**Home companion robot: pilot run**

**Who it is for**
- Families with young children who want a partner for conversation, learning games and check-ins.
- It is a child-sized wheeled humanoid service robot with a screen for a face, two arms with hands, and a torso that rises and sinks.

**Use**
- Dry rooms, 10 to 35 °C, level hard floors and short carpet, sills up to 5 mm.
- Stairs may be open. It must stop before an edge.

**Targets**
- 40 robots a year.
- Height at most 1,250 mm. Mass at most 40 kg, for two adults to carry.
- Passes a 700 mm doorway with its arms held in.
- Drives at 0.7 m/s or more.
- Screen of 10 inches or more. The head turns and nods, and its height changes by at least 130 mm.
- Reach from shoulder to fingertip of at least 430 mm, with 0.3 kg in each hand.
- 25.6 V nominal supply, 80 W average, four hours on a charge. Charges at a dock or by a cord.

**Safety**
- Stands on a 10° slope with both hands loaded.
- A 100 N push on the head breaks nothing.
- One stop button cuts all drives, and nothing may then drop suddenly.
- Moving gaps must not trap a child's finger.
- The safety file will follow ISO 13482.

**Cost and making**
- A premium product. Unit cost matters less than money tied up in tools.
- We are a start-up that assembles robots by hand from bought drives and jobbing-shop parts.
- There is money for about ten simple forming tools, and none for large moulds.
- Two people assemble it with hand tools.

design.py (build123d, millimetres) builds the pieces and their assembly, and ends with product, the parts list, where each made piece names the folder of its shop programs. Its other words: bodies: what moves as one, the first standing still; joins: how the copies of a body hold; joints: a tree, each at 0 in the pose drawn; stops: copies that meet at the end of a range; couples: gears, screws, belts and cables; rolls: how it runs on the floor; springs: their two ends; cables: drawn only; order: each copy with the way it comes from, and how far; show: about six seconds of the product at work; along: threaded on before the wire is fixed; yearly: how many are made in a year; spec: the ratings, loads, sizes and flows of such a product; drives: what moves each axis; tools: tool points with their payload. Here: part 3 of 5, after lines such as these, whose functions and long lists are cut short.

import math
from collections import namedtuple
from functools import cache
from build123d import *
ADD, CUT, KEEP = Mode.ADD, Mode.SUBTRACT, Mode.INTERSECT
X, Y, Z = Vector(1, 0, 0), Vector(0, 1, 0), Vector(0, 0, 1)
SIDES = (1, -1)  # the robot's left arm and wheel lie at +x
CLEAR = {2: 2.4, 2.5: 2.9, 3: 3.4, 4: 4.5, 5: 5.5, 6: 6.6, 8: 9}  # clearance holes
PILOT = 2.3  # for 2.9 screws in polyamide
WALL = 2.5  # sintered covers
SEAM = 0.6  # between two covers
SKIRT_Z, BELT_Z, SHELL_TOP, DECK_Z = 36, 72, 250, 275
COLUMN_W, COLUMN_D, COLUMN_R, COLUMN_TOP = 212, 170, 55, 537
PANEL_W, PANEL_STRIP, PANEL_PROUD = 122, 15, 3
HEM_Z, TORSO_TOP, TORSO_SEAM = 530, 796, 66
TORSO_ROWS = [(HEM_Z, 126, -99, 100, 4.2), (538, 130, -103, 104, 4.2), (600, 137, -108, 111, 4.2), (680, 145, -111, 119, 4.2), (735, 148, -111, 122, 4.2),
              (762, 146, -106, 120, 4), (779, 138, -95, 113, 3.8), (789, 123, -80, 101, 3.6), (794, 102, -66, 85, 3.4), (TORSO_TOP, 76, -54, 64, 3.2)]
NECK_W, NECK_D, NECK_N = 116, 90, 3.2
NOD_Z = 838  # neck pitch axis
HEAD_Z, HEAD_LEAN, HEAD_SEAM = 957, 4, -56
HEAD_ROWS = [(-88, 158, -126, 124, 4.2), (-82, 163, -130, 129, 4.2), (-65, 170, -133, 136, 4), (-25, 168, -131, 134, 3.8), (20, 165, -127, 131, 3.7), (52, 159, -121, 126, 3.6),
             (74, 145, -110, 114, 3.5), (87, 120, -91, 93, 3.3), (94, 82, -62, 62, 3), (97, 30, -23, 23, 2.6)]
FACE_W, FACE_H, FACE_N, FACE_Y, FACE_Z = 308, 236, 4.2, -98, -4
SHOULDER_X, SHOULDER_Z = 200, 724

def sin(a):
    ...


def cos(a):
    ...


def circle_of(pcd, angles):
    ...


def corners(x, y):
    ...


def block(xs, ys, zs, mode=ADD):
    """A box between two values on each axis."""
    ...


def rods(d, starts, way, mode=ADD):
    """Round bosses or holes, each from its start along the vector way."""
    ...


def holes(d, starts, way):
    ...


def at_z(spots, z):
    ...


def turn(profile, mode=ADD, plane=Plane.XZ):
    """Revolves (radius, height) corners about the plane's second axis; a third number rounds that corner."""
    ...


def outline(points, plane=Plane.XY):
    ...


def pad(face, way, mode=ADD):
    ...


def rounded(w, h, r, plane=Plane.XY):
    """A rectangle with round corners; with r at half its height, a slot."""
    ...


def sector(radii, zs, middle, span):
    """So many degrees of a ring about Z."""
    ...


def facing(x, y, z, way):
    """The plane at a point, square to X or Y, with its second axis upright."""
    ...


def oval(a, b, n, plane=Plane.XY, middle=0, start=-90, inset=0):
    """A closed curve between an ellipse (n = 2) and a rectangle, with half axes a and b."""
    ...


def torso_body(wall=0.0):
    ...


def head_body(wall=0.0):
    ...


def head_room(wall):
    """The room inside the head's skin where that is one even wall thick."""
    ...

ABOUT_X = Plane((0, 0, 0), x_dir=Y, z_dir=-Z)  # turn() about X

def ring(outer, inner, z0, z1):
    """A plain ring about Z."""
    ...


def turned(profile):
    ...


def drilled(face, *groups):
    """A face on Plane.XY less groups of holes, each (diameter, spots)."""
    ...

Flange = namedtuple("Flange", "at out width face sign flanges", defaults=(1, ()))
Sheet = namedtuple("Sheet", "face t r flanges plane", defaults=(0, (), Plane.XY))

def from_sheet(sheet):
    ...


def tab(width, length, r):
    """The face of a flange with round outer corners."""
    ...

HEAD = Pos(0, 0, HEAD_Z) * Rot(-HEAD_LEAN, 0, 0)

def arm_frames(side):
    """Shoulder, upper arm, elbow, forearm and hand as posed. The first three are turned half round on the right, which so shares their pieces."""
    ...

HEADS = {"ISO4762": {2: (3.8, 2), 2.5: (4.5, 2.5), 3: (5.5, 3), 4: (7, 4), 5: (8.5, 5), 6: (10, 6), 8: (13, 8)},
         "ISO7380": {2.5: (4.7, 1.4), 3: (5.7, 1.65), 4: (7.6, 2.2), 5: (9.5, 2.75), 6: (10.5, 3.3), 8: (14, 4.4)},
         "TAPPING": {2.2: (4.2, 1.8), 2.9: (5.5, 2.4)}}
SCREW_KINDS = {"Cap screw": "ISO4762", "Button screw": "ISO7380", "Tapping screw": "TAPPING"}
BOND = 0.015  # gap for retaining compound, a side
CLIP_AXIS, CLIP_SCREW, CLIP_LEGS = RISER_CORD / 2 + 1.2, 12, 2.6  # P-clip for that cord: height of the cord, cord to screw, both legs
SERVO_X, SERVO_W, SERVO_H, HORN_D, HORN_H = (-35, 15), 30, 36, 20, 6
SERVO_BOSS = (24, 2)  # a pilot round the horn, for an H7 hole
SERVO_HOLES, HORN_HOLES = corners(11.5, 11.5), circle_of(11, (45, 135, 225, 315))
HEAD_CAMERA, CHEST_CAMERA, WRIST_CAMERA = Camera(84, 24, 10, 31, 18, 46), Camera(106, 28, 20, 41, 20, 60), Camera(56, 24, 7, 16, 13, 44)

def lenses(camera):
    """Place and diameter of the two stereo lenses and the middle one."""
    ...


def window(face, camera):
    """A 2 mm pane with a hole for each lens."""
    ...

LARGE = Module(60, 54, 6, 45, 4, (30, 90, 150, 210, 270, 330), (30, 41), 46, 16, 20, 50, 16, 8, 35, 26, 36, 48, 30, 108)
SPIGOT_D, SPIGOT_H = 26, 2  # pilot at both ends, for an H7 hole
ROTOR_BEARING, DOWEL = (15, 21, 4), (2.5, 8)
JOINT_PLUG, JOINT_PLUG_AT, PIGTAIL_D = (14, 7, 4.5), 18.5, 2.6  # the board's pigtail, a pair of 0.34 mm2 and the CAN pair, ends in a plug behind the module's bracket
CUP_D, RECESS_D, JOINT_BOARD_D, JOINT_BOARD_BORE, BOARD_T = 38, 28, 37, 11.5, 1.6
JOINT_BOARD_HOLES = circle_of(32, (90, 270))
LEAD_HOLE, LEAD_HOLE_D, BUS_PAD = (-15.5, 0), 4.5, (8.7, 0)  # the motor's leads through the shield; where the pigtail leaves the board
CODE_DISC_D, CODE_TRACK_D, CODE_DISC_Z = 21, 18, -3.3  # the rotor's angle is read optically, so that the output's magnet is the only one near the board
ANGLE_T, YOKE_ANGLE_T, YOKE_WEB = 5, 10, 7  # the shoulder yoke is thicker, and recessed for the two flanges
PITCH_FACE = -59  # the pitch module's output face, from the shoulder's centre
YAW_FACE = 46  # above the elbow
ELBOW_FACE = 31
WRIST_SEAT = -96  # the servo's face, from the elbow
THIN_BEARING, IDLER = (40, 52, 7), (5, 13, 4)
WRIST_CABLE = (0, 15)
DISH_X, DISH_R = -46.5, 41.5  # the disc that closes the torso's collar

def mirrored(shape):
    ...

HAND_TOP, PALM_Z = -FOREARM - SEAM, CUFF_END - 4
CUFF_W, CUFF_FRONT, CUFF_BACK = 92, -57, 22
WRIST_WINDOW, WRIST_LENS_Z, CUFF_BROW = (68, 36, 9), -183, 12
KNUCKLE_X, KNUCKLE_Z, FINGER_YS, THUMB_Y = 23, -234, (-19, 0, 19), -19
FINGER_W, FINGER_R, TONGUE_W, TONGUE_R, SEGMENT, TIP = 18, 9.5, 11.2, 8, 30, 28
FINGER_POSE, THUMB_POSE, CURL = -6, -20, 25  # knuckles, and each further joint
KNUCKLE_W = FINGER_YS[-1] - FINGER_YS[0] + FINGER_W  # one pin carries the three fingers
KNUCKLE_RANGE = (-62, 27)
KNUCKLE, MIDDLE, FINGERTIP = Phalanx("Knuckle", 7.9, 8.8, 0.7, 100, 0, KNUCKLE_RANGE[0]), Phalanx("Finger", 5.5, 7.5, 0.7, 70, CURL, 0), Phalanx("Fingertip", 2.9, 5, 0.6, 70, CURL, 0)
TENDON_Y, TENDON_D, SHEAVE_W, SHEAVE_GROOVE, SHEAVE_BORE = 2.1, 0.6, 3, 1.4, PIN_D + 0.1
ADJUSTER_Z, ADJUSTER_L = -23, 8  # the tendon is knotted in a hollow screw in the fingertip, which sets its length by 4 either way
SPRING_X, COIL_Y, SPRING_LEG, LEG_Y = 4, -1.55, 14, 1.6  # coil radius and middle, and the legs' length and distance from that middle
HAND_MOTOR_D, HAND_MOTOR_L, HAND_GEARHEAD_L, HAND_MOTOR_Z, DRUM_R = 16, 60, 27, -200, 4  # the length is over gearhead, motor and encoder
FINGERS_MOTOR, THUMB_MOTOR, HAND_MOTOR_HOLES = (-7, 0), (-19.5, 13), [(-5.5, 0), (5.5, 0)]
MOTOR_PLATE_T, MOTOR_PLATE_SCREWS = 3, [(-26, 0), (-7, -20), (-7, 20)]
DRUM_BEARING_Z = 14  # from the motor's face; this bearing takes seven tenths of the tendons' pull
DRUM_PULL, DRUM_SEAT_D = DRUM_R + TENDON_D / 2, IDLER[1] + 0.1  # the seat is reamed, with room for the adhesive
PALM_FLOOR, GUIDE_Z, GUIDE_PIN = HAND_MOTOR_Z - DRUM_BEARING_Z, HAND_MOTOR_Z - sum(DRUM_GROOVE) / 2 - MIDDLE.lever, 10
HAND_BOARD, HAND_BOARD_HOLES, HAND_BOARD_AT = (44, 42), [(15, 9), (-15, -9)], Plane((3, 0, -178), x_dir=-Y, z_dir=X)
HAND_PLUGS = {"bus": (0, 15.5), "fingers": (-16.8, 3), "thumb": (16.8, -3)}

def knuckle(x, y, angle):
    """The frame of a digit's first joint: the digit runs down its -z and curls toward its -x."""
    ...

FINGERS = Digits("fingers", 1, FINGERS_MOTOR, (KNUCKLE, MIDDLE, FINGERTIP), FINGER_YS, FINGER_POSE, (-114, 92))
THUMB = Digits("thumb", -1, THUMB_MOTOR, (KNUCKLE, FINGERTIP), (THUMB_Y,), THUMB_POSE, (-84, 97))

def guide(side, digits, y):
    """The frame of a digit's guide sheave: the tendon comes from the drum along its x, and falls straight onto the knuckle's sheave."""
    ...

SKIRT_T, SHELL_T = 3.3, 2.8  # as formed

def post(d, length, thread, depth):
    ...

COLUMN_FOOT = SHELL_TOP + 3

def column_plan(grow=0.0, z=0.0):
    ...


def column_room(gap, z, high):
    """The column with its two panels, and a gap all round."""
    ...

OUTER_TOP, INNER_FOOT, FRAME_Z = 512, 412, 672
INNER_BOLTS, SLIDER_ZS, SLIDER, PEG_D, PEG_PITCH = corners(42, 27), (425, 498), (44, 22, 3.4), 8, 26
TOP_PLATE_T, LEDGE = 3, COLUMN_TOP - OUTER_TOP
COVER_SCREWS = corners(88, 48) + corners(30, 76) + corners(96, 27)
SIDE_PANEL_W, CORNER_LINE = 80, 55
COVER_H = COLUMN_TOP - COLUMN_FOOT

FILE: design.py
def make_column_corner():
    """The same from either end, so that one shape serves all four corners; drawn about its middle height."""
    x, y = COVER_SCREWS[0]
    with BuildPart() as room:
        pad(column_plan(-WALL, -COVER_H / 2), Z * COVER_H)
        for s in SIDES:
            pad(rounded(26, 10, 5, Plane((x + 7, y + 4, s * (COVER_H / 2 - LEDGE)), x_dir=(cos(28), sin(28), 0), z_dir=Z)), Z * -s * 12, CUT)
    with BuildPart() as part:
        pad(column_plan(0, -COVER_H / 2), Z * COVER_H)
        add(room.part, mode=CUT)
        block((PANEL_W / 2 + 0.3, 120), (SIDE_PANEL_W / 2 + SEAM, 100), (-200, 200), KEEP)
        flat = COLUMN_W / 2 - COLUMN_R
        holes(1.6, [(flat + math.sqrt(COLUMN_R ** 2 - (CORNER_LINE - COLUMN_D / 2 + COLUMN_R) ** 2), CORNER_LINE, -200)], Z * 400)
        for s in SIDES:
            holes(PILOT, [(x, y, s * (COVER_H / 2 - LEDGE))], Z * -s * 12)
    return part.part


def make_column_side_panel():
    x, y = COVER_SCREWS[8]
    with BuildPart() as part:
        pad(column_plan(0, COLUMN_FOOT), Z * COVER_H)
        pad(column_plan(-WALL, COLUMN_FOOT), Z * COVER_H, CUT)
        block((0, 120), (-SIDE_PANEL_W / 2, SIDE_PANEL_W / 2), (COLUMN_FOOT, COLUMN_TOP), KEEP)
        for s in SIDES:
            block((x - 5, COLUMN_W / 2 - 1), (s * y - 5, s * y + 5), (OUTER_TOP - 12, OUTER_TOP))
            holes(PILOT, [(x, s * y, OUTER_TOP)], Z * -12)
    return part.part


def make_column_panel():
    half, back, face = PANEL_W / 2, COLUMN_D / 2 - WALL, COLUMN_D / 2 + PANEL_PROUD
    with BuildPart() as part:
        pad(outline([(half, back), (half, face, 1), (-half, face, 1), (-half, back), (WALL - half, back), (WALL - half, face - 3), (half - WALL, face - 3), (half - WALL, back)], Plane.XY.offset(COLUMN_FOOT)), Z * COVER_H)
        for s in SIDES:
            x, y = s * COVER_SCREWS[4][0], COVER_SCREWS[4][1]
            block((s * (half - PANEL_STRIP), s * (half - PANEL_STRIP - 2)), (face - 1.4, face), (COLUMN_FOOT, COLUMN_TOP), CUT)
            block((x - 5, x + 5), (y - 5, face - 2), (OUTER_TOP - 12, OUTER_TOP))
            holes(PILOT, [(x, y, OUTER_TOP)], Z * -12)
        block((PANEL_STRIP - half, half - PANEL_STRIP), (face - 1.4, face), (DECK_Z + 3, DECK_Z + 5), CUT)  # the field's lower edge
    return part.part


# ---------------------------------------------------------------- Torso frame and neck drive
FRAME_T, FRAME_R = 4, 5
FRAME_X = SHOULDER_X + PITCH_FACE - LARGE.length  # outer face of the frame's sides
FRAME_FRONT = -60
NECK_PLATE_Z, NECK_PLATE_T, NECK_POSTS = 772, 4, corners(62, 39)
NECK_PLATE_TOP = NECK_PLATE_Z + NECK_PLATE_T
NECK_POST = (10, NECK_PLATE_Z - FRAME_Z - FRAME_T, 4, 12)
GEAR_MODULE, NECK_TEETH, PINION_TEETH, GEAR_Z, GEAR_W, BACKLASH = 1.5, 40, 24, NECK_PLATE_Z + HORN_H + 1, 11, 0.15
YAW_SERVO_Y = GEAR_MODULE * (NECK_TEETH + PINION_TEETH) / 2
NECK_HOUSING_BOLTS, NECK_HOUSING_H = circle_of(58, (30, 150, 210, 330)), 17
HUB_TOP, YOKE_BOLTS = 803, circle_of(40, (45, 135, 225, 315))
RING_SCREWS = [(-50, -14), (50, -14), (0, -40), (-50, 18), (50, 18)]  # hold the neck ring and the front shell
FRAME_CLIP, FRAME_SIDE = (46, 682), (-42, 52)  # y and z of the risers, where they are clipped to the frame's sides; front and rear edge of these
# Each arm's pitch module slides into a slit clamp, which one screw draws shut from the open back; the module's six screw heads clock it in the frame.
CLAMP_T, CLAMP_R, CLAMP_LUG, CLAMP_SLIT, CLAMP_SCREW_Z = 20, 38, 16, 6, 42
CLAMP_BOLTS, HEAD_SEAT = [(-31, 29), (-31, -29), (31, -29)], 5
CONVERTER, CONVERTER_Y = (56, 26, 18), -37
COMPUTER, COMPUTER_Z, COMPUTER_HOLES = (100, 78, 22), 728, corners(43, 28)
AUDIO_BOARD_HOLES, JUNCTION_HOLES, CONVERTER_HOLES = [(-26, -2), (26, -2)], [(-34, 42), (34, 42)], [(-32, -42), (32, -42)]


def torso_frame():
    t, r = FRAME_T, FRAME_R
    half, front, start = FRAME_X - t - r, FRAME_FRONT + t + r, FRAME_Z + t + r
    middle, wide, high = sum(FRAME_SIDE) / 2, FRAME_SIDE[1] - FRAME_SIDE[0], SHOULDER_Z + CLAMP_R - start
    groups = ((SPIGOT_D + 0.3, [(0, 0)]), (HEAD_SEAT, [(y, z) for z, y in LARGE.mounts + LARGE.ties]), (CLEAR[5], CLAMP_BOLTS), (4, [(FRAME_CLIP[0], FRAME_CLIP[1] + CLIP_SCREW - SHOULDER_Z)]))
    side = lambda s: drilled(tab(wide, high, 8), *[(d, [(s * (middle - y), SHOULDER_Z + z - start) for y, z in spots]) for d, spots in groups])
    wall = drilled(tab(104, COMPUTER_Z + 38 - start, 6), (CLEAR[3], [(x, COMPUTER_Z - start + z) for x, z in COMPUTER_HOLES]), (44, [(0, COMPUTER_Z - start)]))
    back = FRAME_SIDE[1] + 5
    floor = drilled(outline([(-half, front, 4), (half, front, 4), (half, back, 4), (-half, back, 4)]), (CLEAR[6], INNER_BOLTS), (CLEAR[4], NECK_POSTS), (3, AUDIO_BOARD_HOLES + JUNCTION_HOLES + CONVERTER_HOLES))
    return Sheet(floor, t, r, [*[Flange((s * half, middle), (s, 0), wide, side(s)) for s in SIDES], Flange((0, front), (0, -1), 104, wall)], Plane.XY.offset(FRAME_Z))


def make_torso_frame():
    return from_sheet(torso_frame())


def clamp_outline():
    r, edge, lug, top = CLAMP_R, CLAMP_R - 2, CLAMP_LUG, CLAMP_SCREW_Z + 6
    return outline([(-r, -edge, 6), (r, -edge, 6), (r, edge - 3, 16), (lug, edge - 3, 4.5), (lug, top, 1), (-lug, top, 1), (-lug, edge, 4.5), (-r, edge, 6)])


def make_shoulder_clamp():
    """The same from both faces, so that it serves both sides."""
    x = -CLAMP_T / 2
    with BuildPart() as part:
        pad(Plane.YZ.offset(x) * drilled(clamp_outline(), (LARGE.d + 0.04, [(0, 0)]), (CLEAR[5], CLAMP_BOLTS)), X * CLAMP_T)
        block((x, -x), (-CLAMP_SLIT / 2, CLAMP_SLIT / 2), (0, 60), CUT)
        holes(CLEAR[5], [(0, 0, CLAMP_SCREW_Z)], Y * CLAMP_LUG)
        holes(5, [(0, 0, CLAMP_SCREW_Z)], Y * -CLAMP_LUG)
    return part.part


def make_servo_converter():
    w, d, h = CONVERTER
    with BuildPart() as part:
        block((-w / 2, w / 2), (CONVERTER_Y - d / 2, CONVERTER_Y + d / 2), (0, h))
        pad(drilled(rounded(w + 16, 10, 3, Plane((0, CONVERTER_HOLES[0][1], 0))), (3.2, CONVERTER_HOLES)), Z * 4)
    return part.part


def make_neck_post():
    return post(*NECK_POST)


def neck_plate():
    face = outline([(-70, -48, 10), (70, -48, 10), (70, 48, 10), (24, 68, 10), (-24, 68, 10), (-70, 48, 10)])
    return Sheet(drilled(face, (48, [(0, 0)]), (SERVO_BOSS[0] + 0.3, [(0, YAW_SERVO_Y)]), (CLEAR[2.5], [(x, y + YAW_SERVO_Y) for x, y in SERVO_HOLES]), (CLEAR[3], NECK_HOUSING_BOLTS), (CLEAR[4], NECK_POSTS), (4, RING_SCREWS)), NECK_PLATE_T)


def make_neck_plate():
    return from_sheet(neck_plate())


def make_neck_housing():
    seat, r, h = THIN_BEARING[1] / 2, 32.5, NECK_HOUSING_H
    with BuildPart() as part:
        turn([(seat + 0.3, 0), (r, 0), (r, 0.5 - h), (r - 0.5, -h), (seat - 2, -h), (seat - 2, -14), (seat, -14), (seat, -0.3)])
        holes(3, at_z(NECK_HOUSING_BOLTS, 0), Z * -h)
    return part.part


def gear_face(teeth, phase):
    """Involute teeth of 20 degrees; one of them points to the angle phase."""
    pitch = GEAR_MODULE * teeth / 2
    base, tip, root = pitch * cos(20), pitch + GEAR_MODULE, pitch - 1.25 * GEAR_MODULE
    involute = lambda r: math.degrees(math.tan(a := math.acos(min(base / r, 1))) - a)
    half = lambda r: 90 / teeth - math.degrees(BACKLASH / 2 / pitch) + involute(pitch) - involute(r)
    low = max(base, root)
    at = lambda r, a: (r * cos(a), r * sin(a))
    with BuildSketch() as sketch:
        with BuildLine():
            for k in range(teeth):
                a = phase + 360 * k / teeth
                for s in SIDES:
                    ThreePointArc(*[at(r, a + s * half(r)) for r in (low, (low + tip) / 2, tip)])
                    if low > root:
                        Line(at(root, a + s * half(low)), at(low, a + s * half(low)))
                Line(at(tip, a - half(tip)), at(tip, a + half(tip)))
                Line(at(root, a + half(low)), at(root, a + 360 / teeth - half(low)))
        make_face()
    return sketch.sketch.face()


def neck_hub_profile(teeth_r=0.0):
    """Hollow for the head's cables; teeth_r is the blank's radius where the teeth are cut."""
    seat, foot = THIN_BEARING[0] / 2 - BOND, NECK_PLATE_Z - 14
    rim = teeth_r or 24
    return [(13, foot), (seat - 0.4, foot), (seat, foot + 0.4), (seat, NECK_PLATE_Z), (seat + 1.5, NECK_PLATE_Z), (seat + 1.5, GEAR_Z), (rim, GEAR_Z), (rim, GEAR_Z + GEAR_W), (25, GEAR_Z + GEAR_W), (25, HUB_TOP), (13, HUB_TOP)]


def make_neck_hub():
    with BuildPart() as part:
        turn(neck_hub_profile())
        pad(Plane.XY.offset(GEAR_Z) * drilled(gear_face(NECK_TEETH, 180 / NECK_TEETH), (40, [(0, 0)])), Z * GEAR_W)
        holes(3, at_z(YOKE_BOLTS, HUB_TOP), Z * -8)
    return part.part


def make_neck_pinion():
    with BuildPart() as part:
        pad(drilled(gear_face(PINION_TEETH, 0), (CLEAR[2.5], HORN_HOLES)), Z * (GEAR_W + 0.5))
    return part.part


YOKE_T, YOKE_X, SLEEVE_SCREWS = 3, 27, [(0, -31), (0, 31)]
# A cap screw in the yoke, under the servo, stands with its head in a fork of the carrier's leg, and stops the nod just past its range, before the covers meet.
NOD_RANGE, NOD_OVERRUN, NOD_STOP_R, NOD_STOP_SCREW, YOKE_HOLE = (-10, 20), 1, 22, (5, 12), 5.1  # the hole is a close one, for this screw and the idler's
NOD_PRONG, NOD_FORK = 8, (15, 26)  # a prong's width; its root and tip, from the axis


def neck_yoke():
    t, r = YOKE_T, 3
    half, axis = YOKE_X - t - r, NOD_Z - HUB_TOP - t - r
    ear = tab(38, axis + 18, 6)
    driven = drilled(ear, (SERVO_BOSS[0] + 0.3, [(0, axis)]), (CLEAR[2.5], [(x, axis + y) for x, y in SERVO_HOLES]), (YOKE_HOLE, [(0, axis - NOD_STOP_R)]))
    floor = drilled(rounded(2 * half, 74, 5), (24, [(0, 0)]), (CLEAR[3], YOKE_BOLTS), (3, SLEEVE_SCREWS))
    return Sheet(floor, t, r, [Flange((half, 0), (1, 0), 38, driven), Flange((-half, 0), (-1, 0), 38, drilled(ear, (YOKE_HOLE, [(0, axis)])))], Plane.XY.offset(HUB_TOP))


def make_neck_yoke():
    return from_sheet(neck_yoke())


def make_idler_spacer():
    return ring(7.5, 5.2, 0, 2)


def make_computer():
    w, h, d = COMPUTER
    with BuildPart() as part:
        rods(6, [(x, 0, z) for x, z in COMPUTER_HOLES], Y * -6)
        block((-w / 2, w / 2), (-5, -6.6), (-h / 2, h / 2))
        block((-30, 30), (-6.6, -d), (-18, 24))  # heat sink and fan
        holes(36, [(0, -d, 3)], Y * 7)
        rods(14, [(0, -d, 3)], Y * 8)
        block((-44, 44), (-6.6, -20), (-h / 2, -h / 2 + 6))  # sockets
        holes(3, [(x, 0, z) for x, z in COMPUTER_HOLES], Y * -5)
    return part.part


def make_audio_board():
    with BuildPart() as part:
        rods(6, at_z(AUDIO_BOARD_HOLES, 0), Z * 5)
        block((-32, 32), (-19, 15), (4, 5.6))
        block((-18, 18), (-14, 14), (5.6, 12))
        holes(3.2, at_z(AUDIO_BOARD_HOLES, 0), Z * 6)
    return part.part


def make_junction_block():
    with BuildPart() as part:
        block((-38, 38), (JUNCTION_HOLES[0][1] - 4, JUNCTION_HOLES[0][1] + 4), (0, 4))
        block((-30, 30), (18, 46), (0, 16))
        holes(3.2, at_z(JUNCTION_HOLES, 0), Z * 4)
    return part.part


# ---------------------------------------------------------------- Torso covers
COLLAR_R, COLLAR_RIM, COLLAR_X = 50, 56, (130, SHOULDER_X + DISH_X)
COLLAR_GAP = 2.5  # round the shoulder ball's disc, which sinks as the frame flexes under the arm
CHEST_BEZEL, CHEST_Z, CHEST_FACE = (132, 54), 730, -124
MIC_X, MIC_Z, MIC_Y = 98, 727, -98
SPEAKER_X, SPEAKER_Z, SPEAKER_Y, GRILLE_PITCH, GRILLE_HOLE = 60, 728, 112, 6.8, 3.4
# The speaker is behind the left grille. Behind the right one a fan draws the computer's heat out
FAN, FAN_T, FAN_BORE, FAN_HUB, FAN_HOLES = 50, 15, 47.2, 25, corners(20, 20)
FAN_AT, INLET_X = Location(facing(-SPEAKER_X, 104, SPEAKER_Z, -Y)), 116
HOOK_X, HOOK_Y, HOOK_Z = 45, 56, 790  # the rear shell's two hooks, behind ribs under the front shell's roof
HEM_SCREWS = [(-100, 73), (100, 73)]
MIC_HOLES = [(0, 0), *circle_of(10.5, range(0, 360, 60)), *circle_of(20, range(15, 360, 30))]
GRILLE = [(GRILLE_PITCH * (i - 3.5), GRILLE_PITCH * (k - 4.5)) for i in range(8) for k in range(10) if abs((i - 3.5) / 4.1) ** 2.6 + abs((k - 4.5) / 5.1) ** 2.6 < 1]


def make_torso_front_shell():
    with BuildPart() as room:
        add(torso_body(WALL))
        block((-160, 160), (-130, 130), (HEM_Z - 5, HEM_Z + WALL), CUT)
        rods(10, at_z(RING_SCREWS, NECK_PLATE_TOP), Z * 30, CUT)
        for s in SIDES:
            block((s * (HOOK_X - 7), s * (HOOK_X + 7)), (HOOK_Y + 0.4, HOOK_Y + 4), (HOOK_Z + 0.5, TORSO_TOP), CUT)
        rods(27, [(s * MIC_X, MIC_Y + 3, MIC_Z) for s in SIDES], Y * -20, CUT)
    with BuildPart() as part:
        add(torso_body())
        add(room.part, mode=CUT)
        block((-160, 160), (TORSO_SEAM, 140), (HEM_Z - 5, 800), CUT)
        for x, y in HEM_SCREWS:  # tabs over the rear shell's hem
            block((x - 4.5, x + 4.5), (TORSO_SEAM - 6, y + 4), (HEM_Z + WALL, HEM_Z + 13))
        holes(PILOT, at_z(HEM_SCREWS, HEM_Z), Z * 13)
        add(column_room(2, HEM_Z - 1, 15), mode=CUT)
        holes(56, [(0, 0, 785)], Z * 20)
        holes(CLEAR[4], at_z(RING_SCREWS, 770), Z * 30)
        pad(rounded(CHEST_BEZEL[0] - 9.6, CHEST_BEZEL[1] - 9.6, 27, facing(0, -90, CHEST_Z, -Y)), Y * -30, CUT)
        for s in SIDES:
            holes(2 * COLLAR_RIM + 0.4, [(s * 110, 0, SHOULDER_Z)], X * s * 50)
            pad(rounded(70, 6, 3, Plane((s * INLET_X, 0, HEM_Z - 1), x_dir=Y, z_dir=Z)), Z * (WALL + 2), CUT)
            holes(23.2, [(s * MIC_X, MIC_Y + 3, MIC_Z)], Y * -5)
            holes(2.4, [(s * MIC_X + x, MIC_Y, MIC_Z + z) for x, z in MIC_HOLES], Y * -20)
    return part.part


def make_torso_rear_shell():
    with BuildPart() as room:
        add(torso_body(WALL))
        block((-160, 160), (-130, 130), (HEM_Z - 5, HEM_Z + WALL), CUT)
        with BuildPart(mode=CUT):  # the speaker's seat
            rods(54, [(SPEAKER_X, SPEAKER_Y - 3, SPEAKER_Z)], Y * 20)
            holes(50.4, [(SPEAKER_X, SPEAKER_Y - 3, SPEAKER_Z)], Y * 3)
            holes(46, [(SPEAKER_X, SPEAKER_Y, SPEAKER_Z)], Y * 20)
        with BuildPart(mode=CUT):  # the fan's duct
            seat, bosses = Plane(FAN_AT), [(FAN_AT * Pos(p)).position for p in FAN_HOLES]
            pad(rounded(58, 72, 12, seat), Y * 25)
            pad(rounded(54, 68, 10, seat.offset(-WALL)), Y * 25, CUT)
            rods(7, bosses, Y * 8)
            holes(PILOT, bosses, Y * 8)
            holes(FAN_BORE, [seat.origin], Y * WALL)
    with BuildPart() as arms:  # reach forward under the front shell's roof
        seam, foot = TORSO_SEAM + SEAM, HOOK_Z - 8
        hook = [(HOOK_Y - 4, foot), (seam + 4, foot), (seam + 12, HOOK_Z + 3.4), (seam + 1, HOOK_Z + 4), (seam + 1, HOOK_Z), (HOOK_Y, HOOK_Z), (HOOK_Y, HOOK_Z + 3), (HOOK_Y - 4, HOOK_Z + 3)]
        for s in SIDES:
            pad(outline(hook, Plane.YZ.offset(s * HOOK_X - 5)), X * 10)
    with BuildPart() as part:
        add(torso_body())
        add(room.part, mode=CUT)
        block((-160, 160), (-140, TORSO_SEAM + SEAM), (HEM_Z - 5, 800), CUT)
        add(arms.part)
        add(column_room(2, HEM_Z - 1, 15), mode=CUT)
        holes(3.2, at_z(HEM_SCREWS, HEM_Z - 1), Z * 5)
        with Locations(*[(s * SPEAKER_X + x, SPEAKER_Y + 1, SPEAKER_Z + z) for s in SIDES for x, z in GRILLE]):
            Box(GRILLE_HOLE, 15, GRILLE_HOLE, align=(Align.CENTER, Align.MIN, Align.CENTER), mode=CUT)
        with BuildPart(mode=CUT):  # line above the hem
            z, half, front, back, n = TORSO_ROWS[1]
            block((-160, 160), (0, 140), (z, z + 1))
            pad(oval(half, (back - front) / 2, n, Plane.XY.offset(z), (back + front) / 2, inset=0.7), Z * 1, CUT)
    return part.part


def make_shoulder_collar():
    (back, face), r = COLLAR_X, COLLAR_R
    with BuildPart() as part:
        turn([(r - 1, back + 3), (COLLAR_RIM, back + 3), (COLLAR_RIM, face), (r - 1, face)], plane=ABOUT_X)  # a rim that follows the torso's side
        pad(outline([(back, -60), (144.5, -60), (149, 5, 300), (147.5, 40, 40), (135.5, 60), (back, 60)], Plane.XZ.offset(60)), Y * 120, KEEP)
        turn([(LARGE.d / 2 + 1, back), (r, back), (r, face, 2.5), (DISH_R + COLLAR_GAP, face), (DISH_R + COLLAR_GAP, face - 4), (r - WALL, face - 7), (r - WALL, back + WALL), (LARGE.d / 2 + 1, back + WALL)], plane=ABOUT_X)
    return part.part


CHEST_WINDOW = (CHEST_BEZEL[0] - 16, CHEST_BEZEL[1] - 16, 27)

CHEST_BACK = CHEST_FACE + 4 + CHEST_CAMERA.depth


def make_chest_bezel():
    front = facing(0, CHEST_FACE, CHEST_Z, -Y)
    with BuildPart() as part:
        pad(rounded(*CHEST_BEZEL, 27, front), Y * 12.5)
        fillet(part.faces().sort_by(Axis.Y)[0].edges(), 3.5)
        pad(rounded(CHEST_BEZEL[0] - 10, CHEST_BEZEL[1] - 10, 27, front), Y * (CHEST_BACK + 3 - CHEST_FACE))
        pad(rounded(CHEST_WINDOW[0] + 0.4, CHEST_WINDOW[1] + 0.4, 27, front), Y * 4, CUT)
        pad(rounded(CHEST_CAMERA.w + 2, CHEST_CAMERA.h + 2, 12, front), Y * (CHEST_BACK - CHEST_FACE), CUT)
        holes(CLEAR[2.5], [(s * CHEST_CAMERA.screws / 2, CHEST_BACK, CHEST_Z) for s in SIDES], Y * 3)
        holes(14, [(0, CHEST_BACK, CHEST_Z)], Y * 3)
    return part.part


def chest_window():
    return window(rounded(*CHEST_WINDOW), CHEST_CAMERA)


def make_chest_window():
    return from_sheet(chest_window())


def make_microphone():
    with BuildPart() as part:
        rods(22.8, [(0, 0, 0)], Z * -1.6)
        rods(6, [(0, -5, 0), (0, 5, 0)], Z * -5)
    return part.part


def make_speaker():
    return turned([(0, -5), (7, -5), (22, 0), (25, 0), (25, -3), (15, -9), (11, -9), (11, -16), (0, -16)])


def make_fan_frame():
    """Its outlet lies on z = 0."""
    with BuildPart() as part:
        pad(drilled(rounded(FAN, FAN, 4), (FAN_BORE, [(0, 0)]), (4.3, FAN_HOLES)), Z * FAN_T)
        rods(FAN_HUB, [(0, 0, 0)], Z * 2.2)
        with PolarLocations((FAN_BORE + FAN_HUB) / 4, 3, -90):
            Box((FAN_BORE - FAN_HUB) / 2 + 2, 3.8, 2.2, align=(Align.CENTER, Align.CENTER, Align.MIN))
        holes(3.1, [(0, 0, 0)], Z * 2.2)
    return part.part


def make_fan_rotor():
    with BuildPart() as part:
        turn([(0, 0.2), (1.5, 0.2), (1.5, 2.6), (FAN_HUB / 2, 2.6), (FAN_HUB / 2, FAN_T - 0.5, 1), (0, FAN_T - 0.5)])
        with Locations((0, 0, 8.5)):
            with PolarLocations(FAN_HUB / 2 + 4, 7):
                Box(11, 12, 0.8, rotation=(40, 0, 0))  # flat blades
    return part.part


# A lug inside the back of the neck sleeve meets two blocks on the neck ring, which stop the head past its range.
NECK_RING_T, NECK_STOP_RS, NECK_STOP_SPAN, NECK_SWING, NECK_STOP_GAP = 2.5, (38, 42), 15, 65, 0.8


def make_neck_ring():
    with BuildPart() as part:
        pad(drilled(oval(NECK_W / 2 + 10, NECK_D / 2 + 7, NECK_N), (54, [(0, 0)]), (CLEAR[4], RING_SCREWS)), Z * NECK_RING_T)
        for s in SIDES:
            sector(NECK_STOP_RS, (NECK_RING_T, HUB_TOP - NECK_STOP_GAP - TORSO_TOP), 90 + s * (NECK_SWING + NECK_STOP_SPAN), NECK_STOP_SPAN)
    return part.part


SLEEVE_Z, SLEEVE_LINE = (TORSO_TOP + 5.2, NOD_Z + 5), 40  # two seam lines run down its back


def make_neck_sleeve():
    a, b, (foot, top), floor = NECK_W / 2, NECK_D / 2, SLEEVE_Z, HUB_TOP + YOKE_T
    with BuildPart() as room:
        pad(oval(a - 2, b - 2, NECK_N, Plane.XY.offset(foot)), Z * 60)
        for _, y in SLEEVE_SCREWS:
            block((-9, 9), (y * 0.8, y * 2), (floor, floor + 3), CUT)
    with BuildPart() as part:
        pad(oval(a, b, NECK_N, Plane.XY.offset(foot)), Z * (top - foot))
        add(room.part, mode=CUT)
        sector((NECK_STOP_RS[0], b - 1), (TORSO_TOP + NECK_RING_T + NECK_STOP_GAP, floor), 90, NECK_STOP_SPAN)
        block((-70, 70), (-60, -12), (NOD_Z - 1, top), CUT)  # lower in front, where the head's frame comes down
        block((-70, 70), (-12, 12), (NOD_Z - 8, top), CUT)  # for the driver
        holes(CLEAR[3], at_z(SLEEVE_SCREWS, floor), Z * 3)
        holes(1.2, [(s * SLEEVE_LINE, b * (1 - (SLEEVE_LINE / a) ** NECK_N) ** (1 / NECK_N), foot) for s in SIDES], Z * (top - foot))
    return part.part


# ---------------------------------------------------------------- Head, drawn in its own leaning frame
HEAD_FRONT = HEAD_ROWS[0][0]
CARRIER_Y, CARRIER_T = HEAD_FRONT + WALL, 2
NOD = (HEAD.inverse() * Pos(0, 0, NOD_Z)).position
HEAD_SCREWS = [(x, z) for x in (-141, 141) for z in (-28, 44)]  # under the face window
DISPLAY, DISPLAY_Z, DISPLAY_HOLES = (262, 152, 9.5), -7, [(x, z) for x in (-100, 100) for z in (-22, 48)]
POD, POD_Z = (102, 40), 88
EAR_SCREWS, LEG_X = [(-12, -68), (12, -68)], YOKE_X - YOKE_T + HORN_H
IDLER_SEAT, DISPLAY_BOSS = IDLER[1] + 2 * BOND, 3
HEAD_HOLE, HEAD_HOLE_N = (NECK_W / 2 + 2, 55, -2), NECK_N + 0.6  # half width, half depth, middle: room to nod
COLLAR_Z = 821
HEAD_LIP = (4, 0.8, 2)  # the bezel's lip in the rear shell: reach, play, thickness.
HEAD_FOOT, HEAD_BOND = (30, 8), 0.1  # of a bracket on the rear shell's side: depth, and margin beyond the posts.


def face_plan(inset, y):
    return oval(FACE_W / 2 - inset, FACE_H / 2 - inset, FACE_N, Plane.XZ.offset(-y), FACE_Z)


LEG_Z, IDLER_FOOT, LEG_SCREWS = (-46, -80), 58, [(-48, -54), (-48, -72)]


def nod_fork():
    """The corners of the stop's two prongs, from the neck's axis; each flank meets the screw's head at one end of the nod."""
    r, (root, tip), (up, down) = HEADS["ISO4762"][NOD_STOP_SCREW[0]][0] / 2, NOD_FORK, NOD_RANGE
    front, rear = HEAD_LEAN - down - NOD_OVERRUN, HEAD_LEAN - up + NOD_OVERRUN
    at = lambda angle, aside, out, corner: (out * sin(angle) + aside * cos(angle), aside * sin(angle) - out * cos(angle), corner)
    return [at(front, -r - NOD_PRONG, tip, 4), at(front, -r, tip, 1), at(front, -r, root, 2), at(rear, r, root, 2), at(rear, r, tip, 1), at(rear, r + NOD_PRONG, tip, 4)]


def head_leg(reach, d, spots, end=((-10, -14, 10), (14, -14, 10))):
    """The face of a leg that runs back and down to the neck's axis; its holes and the corners of its end lie round that axis."""
    (top, foot), z = LEG_Z, NOD.Z
    spot = lambda v, z, *k: (z - (top + foot) / 2, v, *k)
    leg = outline([spot(0, top), spot(0, foot), spot(22, foot, 10), spot(reach - 36, z + 28, 10), *[spot(reach + a, z + b, k) for a, b, k in end], spot(reach + 14, z + 20, 20), spot(30, top, 20)])
    return drilled(leg, (d, [spot(reach + a, z + b) for a, b in spots]))


def head_carrier():
    t, r, (top, foot) = CARRIER_T, 2, LEG_Z
    half = LEG_X - r
    # The flat lies on the robot's x and -z, so that its flanges bend back.
    plate = outline([(x, -z, *k) for x, z, *k in [(-IDLER_FOOT, foot, 4), (half, foot), (half, top + 10, 3), (148, top + 10, 6), (148, 56, 10), (56, 104, 10), (-56, 104, 10), (-148, 56, 10), (-148, top + 10, 6), (-IDLER_FOOT, top + 10, 3)]])
    down = lambda spots: [(x, -z) for x, z in spots]
    plate = drilled(plate, (3.2, down(HEAD_SCREWS)), (CLEAR[3], down(DISPLAY_HOLES + EAR_SCREWS + LEG_SCREWS)), (CLEAR[2.5], [(s * HEAD_CAMERA.screws / 2, -POD_Z) for s in SIDES]), (14, [(0, -POD_Z)]), (56, down([(-60, 18), (60, 18), (0, 30)])))
    leg = Flange((half, -(top + foot) / 2), (1, 0), top - foot, head_leg(NOD.Y - CARRIER_Y - t - r, CLEAR[2.5], HORN_HOLES, nod_fork()))
    return Sheet(plate, t, r, [leg], Plane((0, CARRIER_Y, 0), x_dir=X, z_dir=Y))


def make_head_carrier():
    return from_sheet(head_carrier())


def idler_leg():
    t, r, (top, foot) = CARRIER_T, 2, LEG_Z
    root = -LEG_X - t - r
    face = drilled(outline([(root, -top), (-IDLER_FOOT, -top, 4), (-IDLER_FOOT, -foot, 4), (root, -foot)]), (CLEAR[3], [(x, -z) for x, z in LEG_SCREWS]))
    leg = Flange((root, -(top + foot) / 2), (1, 0), top - foot, head_leg(NOD.Y - CARRIER_Y - 2 * t - r, IDLER_SEAT, [(0, 0)]))
    return Sheet(face, t, r, [leg], Plane((0, CARRIER_Y + t, 0), x_dir=X, z_dir=Y))


def make_idler_leg():
    return from_sheet(idler_leg())


def make_head_bezel():
    with BuildPart() as room:
        add(head_body(WALL))
        block((-180, 180), (-100, CARRIER_Y), (-150, 150), CUT)
    reach, play, t = HEAD_LIP
    with BuildPart() as lip:  # locates the rear shell
        add(head_room(WALL / 2))
        block((-180, 180), (HEAD_SEAM - reach, HEAD_SEAM), (-100, 150), KEEP)
        with BuildPart():
            add(head_room(SHELL_T + play))
            block((-180, 180), (HEAD_SEAM, HEAD_SEAM + SEAM + reach), (-100, 150), KEEP)
        add(head_room(SHELL_T + play + t), mode=CUT)
    with BuildPart() as part:
        add(head_body())
        add(room.part, mode=CUT)
        block((-180, 180), (HEAD_SEAM, 110), (-150, 150), CUT)
        add(lip.part)
        with BuildPart(mode=CUT):
            pad(face_plan(8, -100), Y * 20)
            for x, z in HEAD_SCREWS:
                block((x * 0.96, x * 1.2), (-100, -80), (z - 8, z + 8), CUT)
        holes(3.2, [(x, -90, z) for x, z in HEAD_SCREWS], Y * 6)
    return part.part


def neck_opening():
    a, b, y = HEAD_HOLE
    with BuildPart() as part:
        pad(oval(a, b, HEAD_HOLE_N, Plane.XY.offset(COLLAR_Z - 2), y), Z * 24)
    return part.part


def make_head_rear_shell():
    with BuildPart() as part:
        add(head_body())
        add(head_room(SHELL_T), mode=CUT)
        block((-180, 180), (-110, HEAD_SEAM + SEAM), (-150, 150), CUT)
        add(HEAD.inverse() * neck_opening(), mode=CUT)
        block((-HEAD_HOLE[0], HEAD_HOLE[0]), (-70, NOD.Y), (-150, -110), CUT)
    return part.part


def make_left_head_bracket():
    """Two posts that reach the carrier, on a foot that is bonded inside the rear shell, in a jig, with methacrylate adhesive."""
    (deep, margin), spots = HEAD_FOOT, [(x, z) for x, z in HEAD_SCREWS if x > 0]
    (x, low), (_, high) = spots
    back, front = CARRIER_Y + CARRIER_T, HEAD_SEAM + SEAM + HEAD_LIP[0] + 2
    with BuildPart() as part:
        block((x, 180), (front, front + deep), (low - margin, high + margin))
        add(head_room(SHELL_T + HEAD_BOND + WALL), mode=CUT)
        for _, z in spots:
            block((x, 180), (front, front + deep), (z - WALL / 2, z + WALL / 2))
        add(head_room(SHELL_T + HEAD_BOND), mode=KEEP)
        rods(9, [(x, back, z) for x, z in spots], Y * (front + deep - back))
        holes(PILOT, [(x, CARRIER_Y, z) for x, z in spots], Y * 14)
    return part.part


def make_right_head_bracket():
    return mirrored(make_left_head_bracket())


def make_head_collar():
    """The dark lip under the head, with an ear that reaches the carrier; drawn upright."""
    a, b, y = HEAD_HOLE
    back = CARRIER_Y + CARRIER_T
    with BuildPart() as ear:
        pad(outline([(back, -60), (back, -76), (HEAD_SEAM + 4, -118), (HEAD_SEAM + 4, -136), (HEAD_SEAM + 9, -136), (HEAD_SEAM + 9, -116), (back + 4, -74), (back + 4, -60)], Plane.YZ.offset(-18)), X * 36)
        holes(CLEAR[3], [(x, back, z) for x, z in EAR_SCREWS], Y * 4)
    with BuildPart() as part:
        pad(oval(a + 15, b + 8, HEAD_HOLE_N, Plane.XY.offset(COLLAR_Z + 1), y), Z * 12)
        add(HEAD * head_body(-0.4), mode=CUT)
        add(HEAD * ear.part)
        block((-90, 90), (-90, 90), (COLLAR_Z - 5, COLLAR_Z + 1), CUT)
        add(neck_opening(), mode=CUT)
    return part.part


def make_face_rim():
    with BuildPart() as part:
        add(Solid.make_loft([face_plan(k, y).outer_wire() for k, y in ((0, HEAD_FRONT), (0.6, FACE_Y + 4), (1.8, FACE_Y + 1.2), (3.6, FACE_Y))], ruled=True))
        pad(face_plan(5.2, FACE_Y), Y * 2.4, CUT)
        with BuildPart(mode=CUT):
            pad(face_plan(9, FACE_Y), Y * 12)
            for x, z in HEAD_SCREWS:
                block((x * 0.96, x * 1.2), (-100, -80), (z - 6, z + 6), CUT)
        holes(3.2, [(x, FACE_Y, z) for x, z in HEAD_SCREWS], Y * 12)
        holes(6.2, [(x, FACE_Y, z) for x, z in HEAD_SCREWS], Y * 6)
    return part.part


def face_window():
    with BuildSketch() as sketch:
        add(oval(FACE_W / 2 - 5.5, FACE_H / 2 - 5.5, FACE_N, middle=FACE_Z))
        with Locations((0, POD_Z)):
            SlotOverall(POD[0] - 6, POD[1] - 6, mode=CUT)
    return Sheet(sketch.sketch.face(), 2)


def make_face_window():
    return from_sheet(face_window())


def make_camera_pod():
    """Rim and lens mask in the face window; its back lies on z = 0."""
    with BuildPart() as part:
        pad(rounded(POD[0] - 6.4, POD[1] - 6.4, 20), Z * 2.1)
        pad(rounded(*POD, 20, Plane.XY.offset(2)), Z * 2)
        chamfer(part.faces().sort_by(Axis.Z)[-1].edges(), 1)
        pad(rounded(POD[0] - 9, POD[1] - 9, 20, Plane.XY.offset(1.6)), Z * 3, CUT)
        for x, d in lenses(HEAD_CAMERA):
            holes(d + 0.8, [(x, 0, 0)], Z * 4)
    return part.part


def make_display():
    w, h, d = DISPLAY
    with BuildPart() as part:
        block((-w / 2, w / 2), (CARRIER_Y - d, CARRIER_Y - DISPLAY_BOSS), (DISPLAY_Z - h / 2, DISPLAY_Z + h / 2))
        rods(8, [(x, CARRIER_Y, z) for x, z in DISPLAY_HOLES], Y * -DISPLAY_BOSS)
        holes(3, [(x, CARRIER_Y, z) for x, z in DISPLAY_HOLES], Y * -5)
    return part.part


# ---------------------------------------------------------------- Where each copy sits, what it moves with, and when it goes in
PLACES, BODIES, JOINS, ORDER, SCREWS = {}, {"base": []}, [], [], {}
JOINTS, COUPLES, DRIVES, SPRINGS, STOPS, CABLES = [], [], [], [], [], []
HERE = Location()


def xyz(v):
    return [round(c, 4) + 0.0 for c in Vector(v)]


def point(frame, *p):
    return xyz((frame * Pos(*p)).position)


def along(frame, way):
    return xyz((frame * Pos(way)).position - frame.position)


def pointing(at, way):
    return Location(Plane(Vector(at), z_dir=way))


def copies(piece, body, *places):
    """Enters copies of a piece and gives their names."""
    known = PLACES.setdefault(piece, [])
    names = [f"{piece}-{len(known) + k + 1}" for k in range(len(places))]
    known += places
    BODIES.setdefault(body, []).extend(names)
    return names


def put(steps, names, way=None, frame=HERE, travel=60, **more):
    """A step of the order: the copies come from the side that way points to."""
    steps.append({"put": names, **({"from": along(frame, way), "travel": travel} if way else {}), **more})
    return names


def fit(steps, piece, body, place, way=None, travel=60, on=None, by=None):
    """One copy, put in along one of its own axes and perhaps joined to another."""
    name = put(steps, copies(piece, body, place), way, place, travel)[0]
    if on:
        JOINS.append([name, on, by])
    return name


def screws(steps, size, body, frame, heads, way, kind="Cap screw"):
    """Screws whose heads bear at the points and whose shanks point along way."""
    d, length = size
    piece = f"{kind} {'' if kind == 'Tapping screw' else 'M'}{d}x{length}"
    SCREWS[piece] = (SCREW_KINDS[kind], d, length)
    return put(steps, copies(piece, body, *[frame * pointing(p, -way) for p in heads]), -way, frame, length + 3)


def tapping(steps, length, body, frame, heads, way, d=2.9):
    return screws(steps, (d, length), body, frame, heads, way, "Tapping screw")


def buttons(steps, size, body, frame, heads, way):
    return screws(steps, size, body, frame, heads, way, "Button screw")


def nuts(steps, d, body, frame, seats, way):
    """Nuts that bear at the points and stand out along way."""
    return put(steps, copies(f"Nut M{d}", body, *[frame * pointing(p, way) for p in seats]), way, frame, 6)


def grommets(steps, hole, t, plate, heads, way):
    for p in heads:
        fit(steps, f"Grommet {hole}x{t}", "base", pointing(p, way), -Z, 10, plate, "snap")


def cable_clip(steps, body, place):
    fit(steps, "Cable clip", body, place, Z, 10)
    buttons(steps, (4, 8), body, place, [(CLIP_SCREW, 0, CLIP_LEGS)], -Z)


def group(name, steps, into, way, frame=HERE, travel=120):
    ORDER.append({"group": name, "steps": steps})
    put(into, ["@" + name], way, frame, travel)


def hinge(name, on, moves, frame, way, span=None, **more):
    JOINTS.append({"name": name, "type": "hinge", "on": on, "moves": moves, "at": point(frame, 0, 0, 0), "axis": along(frame, way), **({"range": list(span)} if span else {}), **more})


def cable(d, finish, stations):
    """A cable through (body, frame, point) stations; a fourth entry gives its direction there, which else follows its neighbours."""
    points = [Vector(point(s[1], *s[2])) for s in stations]
    legs = [(b - a).normalized() for a, b in zip(points, points[1:])]
    ways = [along(s[1], s[3]) if len(s) > 3 else xyz((a + b).normalized()) for s, a, b in zip(stations, legs[:1] + legs, legs + legs[-1:])]
    CABLES.append({"d": d, "finish": finish, "through": [[s[0], xyz(p), w] for s, p, w in zip(stations, points, ways)]})


def bearing(steps, name, place, way, outer, inner, by=("press", "press"), travel=40):
    """Both rings; outer and inner are (body, the copy that holds it)."""
    rings = copies(name + " outer ring", outer[0], place) + copies(name + " inner ring", inner[0], place)
    JOINS.extend([r, seat[1], how] for r, seat, how in zip(rings, (outer, inner), by) if seat[1])
    return put(steps, rings, way, place, travel)


def servo(steps, place, body, output, way, travel=60):
    return put(steps, copies("Servo", body, place) + copies("Servo horn", output, place), way, place, travel)


def joint_module(m, joint, case, case_body, out, out_body, sense, rated, speed):
    """Builds a module aside and gives its steps; sense is -1 if the joint turns against the module's z."""
    kind, steps, rotor = f"Module {m.d} ", [], joint + " rotor"
    housing = fit(steps, kind + "housing", case_body, case)
    rings = bearing(steps, kind + "output bearing", case * Pos(0, 0, m.gear_z), -Z, (case_body, housing), (out_body, None), travel=50)
    gears = put(steps, copies(kind + "ring gear", case_body, case) + copies(kind + "carrier", out_body, out) + copies(kind + "sun gear", rotor, case), -Z, case, 50)
    dowels = [fit(steps, "Dowel 2.5x8", out_body, out * Pos(x, y, m.gear_z - DOWEL[1] / 2), Z, 20, gears[1], "press") for x, y in m.dowels]
    output = []
    flange = fit(output, kind + "flange", out_body, out, on=rings[1], by="press")
    fit(output, "Stop pin 3x8", out_body, out * Pos(m.stop_pcd / 2, 0, m.stop_z), -Z, 10, flange, "press")
    group(joint + " flange", output, steps, Z, out, 20)
    JOINS.extend([dowel, flange, "glue"] for dowel in dowels)
    screws(steps, (2.5, 10), out_body, out, at_z(m.carrier_bolts, -m.flange_t), -Z)
    tube = fit(steps, kind + "tube", out_body, out, -Z, 60, flange, "glue")
    spindle = []
    shaft = fit(spindle, kind + "rotor shaft", rotor, case, on=gears[2], by="glue")
    fit(spindle, "Tube bush", rotor, case * Pos(0, 0, m.shield_z + CODE_DISC_Z), -Z, 10, shaft, "press")
    motor = put(steps, copies(kind + "stator", case_body, case), -Z, case, 40) + [fit(spindle, kind + "rotor", rotor, case, -Z, 25, shaft, "glue")]
    bearing(spindle, "Rotor bearing", case * Pos(0, 0, m.gear_end - 2.5), Z, (case_body, gears[0]), (rotor, shaft), ("glue", "press"), 20)
    group(joint + " spindle", spindle, steps, -Z, case, 60)
    JOINS.extend([[gears[0], housing, "glue"], [motor[0], housing, "glue"]])
    end = []
    shield = fit(end, kind + "shield", case_body, case)
    bearing(end, "Rotor bearing", case * Pos(0, 0, m.shield_z - 1.5), Z, (case_body, shield), (rotor, shaft), ("glue", "press"), 10)
    group(joint + " shield", end, steps, -Z, case, 25)
    fit(steps, "Rotor code disc", rotor, case * Pos(0, 0, m.shield_z + CODE_DISC_Z), -Z, 15, shaft, "glue")
    board = case * Pos(0, 0, m.shield_z - 5) * Rot(0, 180, 0)
    fit(steps, "Joint board", case_body, board, Z, 15)
    screws(steps, (2, 5), case_body, board, at_z(JOINT_BOARD_HOLES, BOARD_T), -Z)
    fit(steps, "Output magnet", out_body, out * Pos(0, 0, m.shield_z - 9), -Z, 10, tube, "glue")
    fit(steps, kind + "cover", case_body, case, -Z, 10)
    buttons(steps, (2.5, 16), case_body, case, at_z(m.ties, -m.length), Z)
    fit(steps, kind + "liner", out_body, out, Z, 70, tube, "glue")
    cable(2.4, "red plastic", [(case_body, case, ((m.gap_d + 3) / -2, 0, m.shield_z + 0.6)), (case_body, case, (*LEAD_HOLE, m.shield_z - 1), -Z), (case_body, case, (*LEAD_HOLE, m.shield_z - 5))])
    hinge(rotor, case_body, rotor, case, Z)
    COUPLES.append({"follows": rotor, "drive": joint, "ratio": sense * m.ratio, "between": [gears[2], gears[1]], "unit": True})
    DRIVES.append({"joint": joint, "by": motor, "rated": rated, "peak": 2 * rated, "speed": speed})
    return steps


def mount_screws(steps, m, body, case):
    buttons(steps, (2.5, 20), body, case, at_z(m.mounts, -m.length - ANGLE_T), Z)


def joint_plug(steps, m, body, case, plate, way=1, t=ANGLE_T):
    """The pigtail comes out through the plate's pilot hole, and meets the bus's spur in a plug that is stuck on beside it."""
    z = -m.length - t
    face, middle = way * (JOINT_PLUG_AT - JOINT_PLUG[1] / 2), z - JOINT_PLUG[2] / 2
    fit(steps, "Joint plug", body, case * Pos(0, way * JOINT_PLUG_AT, z), -Z, 10, plate, "glue")
    cable(PIGTAIL_D, "black rubber", [(body, case, (BUS_PAD[0] - 0.2, 0, m.shield_z - 5 - BOARD_T), -Z), (body, case, (7, way * 3, z + 1.5)), (body, case, (3, face, middle), Y * way)])
    cable(PIGTAIL_D, "black rubber", [(body, case, (-3, face, middle), Y * -way), (body, case, (0, way * 2, z + 1))])


def flange_screws(steps, m, body, out):
    screws(steps, (m.bolt, 10), body, out, at_z(m.bolts, ANGLE_T), -Z)


def motor_plate_place(side, hand):
    return hand * Rot(0, 0, 90 - 90 * side)


def lay_hand_drive(side, tag, hand, palm):
    """Motors, drums and board on their plate, built aside."""
    steps, body, plate = [], tag + "hand", motor_plate_place(side, hand)
    board = plate * Location(HAND_BOARD_AT)
    fit(steps, "Hand motor plate", body, plate)
    for digits, other in ((FINGERS, THUMB), (THUMB, FINGERS)):
        drum, (x, y), plug = tag + digits.name, digits.motor, Vector(HAND_PLUGS[digits.name])
        place = plate * Pos(x, side * y, HAND_MOTOR_Z) * Rot(180, 0, 0)
        motor = put(steps, copies("Hand motor", body, place) + copies("Hand motor shaft", drum, place), -Z, place, 20)
        screws(steps, (2, 6), body, place, at_z(HAND_MOTOR_HOLES, MOTOR_PLATE_T), -Z)
        spool = fit(steps, "Tendon drum", drum, place, Z, 20, motor[1], "glue")
        bearing(steps, "Idler bearing", place * Pos(0, 0, DRUM_BEARING_Z), Z, (body, palm), (drum, spool), ("glue", "glue"), 10)
        hinge(drum, body, drum, place, Z * -side, digits.span, after={tag + other.name: other.span[0]})  # each closes fully only with the other open
        DRIVES.append({"joint": drum, "by": motor, "rated": 0.35, "peak": 0.7, "speed": 300})
        z = HAND_MOTOR_Z + HAND_MOTOR_L - 12
        for finish, v in (("red plastic", 1.5), ("black rubber", 0), ("grey plastic", -1.5)):  # motor pair and encoder lead
            cable(1.3, finish, [(body, plate, (x + HAND_MOTOR_D / 2 - 0.4, side * y + v, z), X), (body, plate, (7, side * y + v, z), X),
                                (body, board, plug + Vector(-v, -10, 17), Y), (body, board, plug + Vector(0, v, 9), -Z), (body, board, plug + Vector(0, v, BOARD_T), -Z)])
    fit(steps, "Hand board", body, board, Z, 20)
    tapping(steps, 6.5, body, board, at_z(HAND_BOARD_HOLES, BOARD_T), -Z, 2.2)
    return steps

def lay_digit(steps, side, tag, hand, palm, digits, k):
    """A digit with its guide sheave, springs and tendon."""
    body, drum, y = tag + "hand", tag + digits.name, digits.ys[k]
    title = f"{tag}finger {k + 1}" if digits is FINGERS else drum
    lead_in, axle, r = hand * Location(guide(side, digits, y)), [], MIDDLE.lever
    fit(axle, "Dowel 3x10", body, lead_in * pointing((0, -GUIDE_PIN / 2, 0), Y), on=palm, by="glue")
    fit(axle, "Finger sheave", body, lead_in * Rot(90, 0, 0), Z, 10)
    group(title + " guide", axle, steps, Z, hand, 20)
    spool = Location(Plane(Vector(point(hand, side * digits.motor[0], digits.motor[1], GUIDE_Z + r)), x_dir=Plane(lead_in).x_dir, z_dir=Plane(hand).z_dir))
    tendon = [(drum, spool, (-DRUM_PULL, 0, 0), Y * side), (body, spool, (0, side * DRUM_PULL, 0), X), *[(body, lead_in, (r * sin(a), 0, r * cos(a)), Vector(cos(a), 0, -sin(a))) for a in (0, 45, 90)]]
    root = hand * knuckle(side * digits.side * KNUCKLE_X, y, digits.pose)
    parts, frame, angle, before, parent = [], root, digits.pose, palm, body
    give = {p: p.lever / p.wire ** 4 for p in digits.phalanges}
    for n, p in enumerate(digits.phalanges):
        name, coil, seat = f"{title} joint {n + 1}", frame * Pos(0, COIL_Y, 0), frame * Rot(0, -p.lean, 0)
        spring = put(parts if n else steps, copies(p.name + " spring", parent, coil) + copies("Spring sleeve", parent, coil * Rot(90, 0, 0)), -Z, seat, 26)[0]
        put(parts if n else steps, copies(p.name + " sheave", parent, frame * pointing((0, TENDON_Y, 0), Y)), -Z, seat, 26)
        segment = fit(parts, "Fingertip" if p is FINGERTIP else p.name + " segment", name, frame, -Z, 20)
        if n:
            fit(parts, "Finger pin", parent, frame * pointing((0, -FINGER_W / 2, 0), Y), -Z, 20, before, "press")
        for i in range(8):
            a = 90 + angle + (360 - angle) * i / 7
            tendon.append((name if i > 3 else parent, frame, (-p.lever * sin(a), TENDON_Y + (-1) ** n * (0.35 - 0.1 * i), p.lever * cos(a)), Vector(-cos(a), 0, -sin(a))))
        hinge(name, parent, name, frame, Y, (p.stop - angle, (90 if n else KNUCKLE_RANGE[1]) - angle))
        STOPS.append({"joint": name, "at": p.stop - angle, "between": [segment, before]})
        # The ratio of a free digit, from its levers and springs; on an object or a stop a joint stands still and the others move on
        COUPLES.append({"follows": name, "drive": drum, "ratio": round(DRUM_PULL * give[p] / sum(q.lever * v for q, v in give.items()), 3), "cable": True})
        SPRINGS.append({"copy": spring, "from": [parent, point(seat, SPRING_X, COIL_Y - LEG_Y, SPRING_LEG)], "to": [name, point(coil, SPRING_X, LEG_Y, -SPRING_LEG)]})
        if p is FINGERTIP:
            fit(parts, "Finger pad", name, frame * Location(facing(1 - FINGER_R, 0, -TIP + 10.5, -X)), Z, 4, segment, "glue")
            fit(parts, "Tendon adjuster", name, frame * Pos(-p.lever, TENDON_Y, ADJUSTER_Z), -Z, 15)
            tendon += [(name, frame, (-p.lever, TENDON_Y, ADJUSTER_Z + z), -Z) for z in (ADJUSTER_L, 3)]
        frame, angle, before, parent = frame * Pos(0, 0, -SEGMENT) * Rot(0, CURL, 0), CURL, segment, name
    group(title + " digit", parts, steps, -Z, root, 20)
    cable(TENDON_D, "white plastic", tendon)


def lay_hand(side, tag, hand):
    """The palm with its digits and their drive, built aside."""
    steps, body = [], tag + "hand"
    palm = fit(steps, "Left palm" if side > 0 else "Right palm", body, hand)
    for digits, pin in ((FINGERS, "Knuckle pin"), (THUMB, "Finger pin")):
        for k in range(len(digits.ys)):
            lay_digit(steps, side, tag, hand, palm, digits, k)
        fit(steps, pin, body, hand * pointing((side * digits.side * KNUCKLE_X, digits.ys[0] - FINGER_W / 2, KNUCKLE_Z), Y), -Z, KNUCKLE_W + 4, palm, "press")
    group(tag + "hand drive", lay_hand_drive(side, tag, hand, palm), steps, Z, hand, 20)
    tapping(steps, 9.5, body, motor_plate_place(side, hand), at_z(MOTOR_PLATE_SCREWS, HAND_MOTOR_Z), -Z)
    return steps


def wire_arm(side, links):
    """The bus and the camera's lead run side by side through all four modules."""
    # The bus is a loom of thin-wall cores from the junction block: for each joint a pair of 0.34 mm2 with a fuse of its own, for wrist and hand a pair of 0.25 mm2 each, and the CAN pair.
    # A joint's pair leaves it in the spur to that joint's plug, so that no plug carries more than one joint. Both leads are threaded with their crimped contacts bare; these then click into their housings.
    # A braided sleeve, which isn't drawn, guards both where they pass the brackets' edges
    shoulder, upper, joint, fore, hand = arm_frames(side)
    root = Pos(side * SHOULDER_X, 0, SHOULDER_Z) * Rot(0, 0, 90 - 90 * side)
    rear, out = PITCH_FACE - LARGE.length, X * side
    way = [("torso", root, Z, [(rear - 12, 0, 0, X), (rear + 4, 0, 0, X)]),
           (links[0], shoulder, Z, [(PITCH_FACE + 2, 0, 0, X), (-44, -4, 1.5), (-36, -17, 3), (-31, -28, 3), (-27, -34, 3), (-21, -37.5, 1.5), (-10, -38, 0), (-1.5, -32.5, 0), (0, -24, 0, Y)]),
           (links[1], upper, X, [(0, 25, 0, Y), (0, 32, -4.5), (0, 33.7, -12, -Z), (0, 31.5, -28, -Z), (0, 31.5, -41, -Z), (0, 19, -54, -Y), (0, 14, -54, -Y), (0, 0, -68, -Z)]),
           (links[1], upper, X, [(0, 0, -68, -Z), (0, 0, -76, -Z)]),
           (links[2], joint, Y, [(0, 0, YAW_FACE - 1, -Z), (-4.5, 0, 33), (-15, 0, 29), (-27, 0, 29, -X), (-38, 0, 21), (-38, 0, 8), (-27, 0, 0, X), (-16, 0, 0, X)]),
           (links[3], fore, Y, [(side * x, y, z, *w) for x, y, z, *w in [(ELBOW_FACE + 1, 0, 0, out), (40, 0, -8), (41, 0, -20), (39.5, 0, -35), (33, 0, -48)]]),
           (links[3], fore, X, [(side * 18, 14, -52), (side * 6, 30, -56), (0, 32, -68), (0, 27, -84), (0, 20.5, -100)]),
           (links[4], hand, X, [(0, 16, -112), (*WRIST_CABLE, -121, -Z), (*WRIST_CABLE, HAND_TOP - 5, -Z)])]
    run = lambda shift, parts: [(body, frame, Vector(p[:3]) + across * shift, *p[3:]) for body, frame, across, points in parts for p in points]
    floor = FRAME_Z + FRAME_T
    cable(4.5, "black rubber", [("torso", HERE, (side * 16, 36, floor + 16), Z), ("torso", HERE, (side * 36, 16, SHOULDER_Z - 8)), *run(-1.1, way[:3])])
    plate = motor_plate_place(side, hand)
    plug = [(links[4], plate * Location(HAND_BOARD_AT), Vector(*HAND_PLUGS["bus"], z) + Y * y, w) for y, z, w in ((-12, 24, Y), (0, 12, -Z), (0, BOARD_T, -Z))]
    cable(3.5, "black rubber", [*run(-1.1, way[3:]), (links[4], plate, (13, side * 13, -150), X), (links[4], plate, (27, side * 6, -164), -Z), *plug])
    cable(1.8, "grey plastic", [("torso", HERE, (side * 8, FRAME_FRONT - 5, COMPUTER_Z), Y), ("torso", HERE, (side * 30, -22, SHOULDER_Z + 2)), *run(2.2, way[:3]), *run(1.8, way[3:])[1:],
                                (links[4], plate, (5, side * 5, -146)), (links[4], plate, (4, side * -20, -150)), (links[4], hand, (0, -31, -168)),
                                (links[4], hand, (0, CUFF_FRONT + 3 + WRIST_CAMERA.depth, WRIST_LENS_Z + 6), -Y)])
    cable(PIGTAIL_D, "black rubber", [(links[3], fore, (side * 4, 31, -60)), (links[3], fore, (side * -20, 22, -54)), (links[3], fore, (side * -38, 11, -60)), (links[3], fore, (side * (SERVO_X[0] + 4), 7, WRIST_SEAT + 27.5), out)])
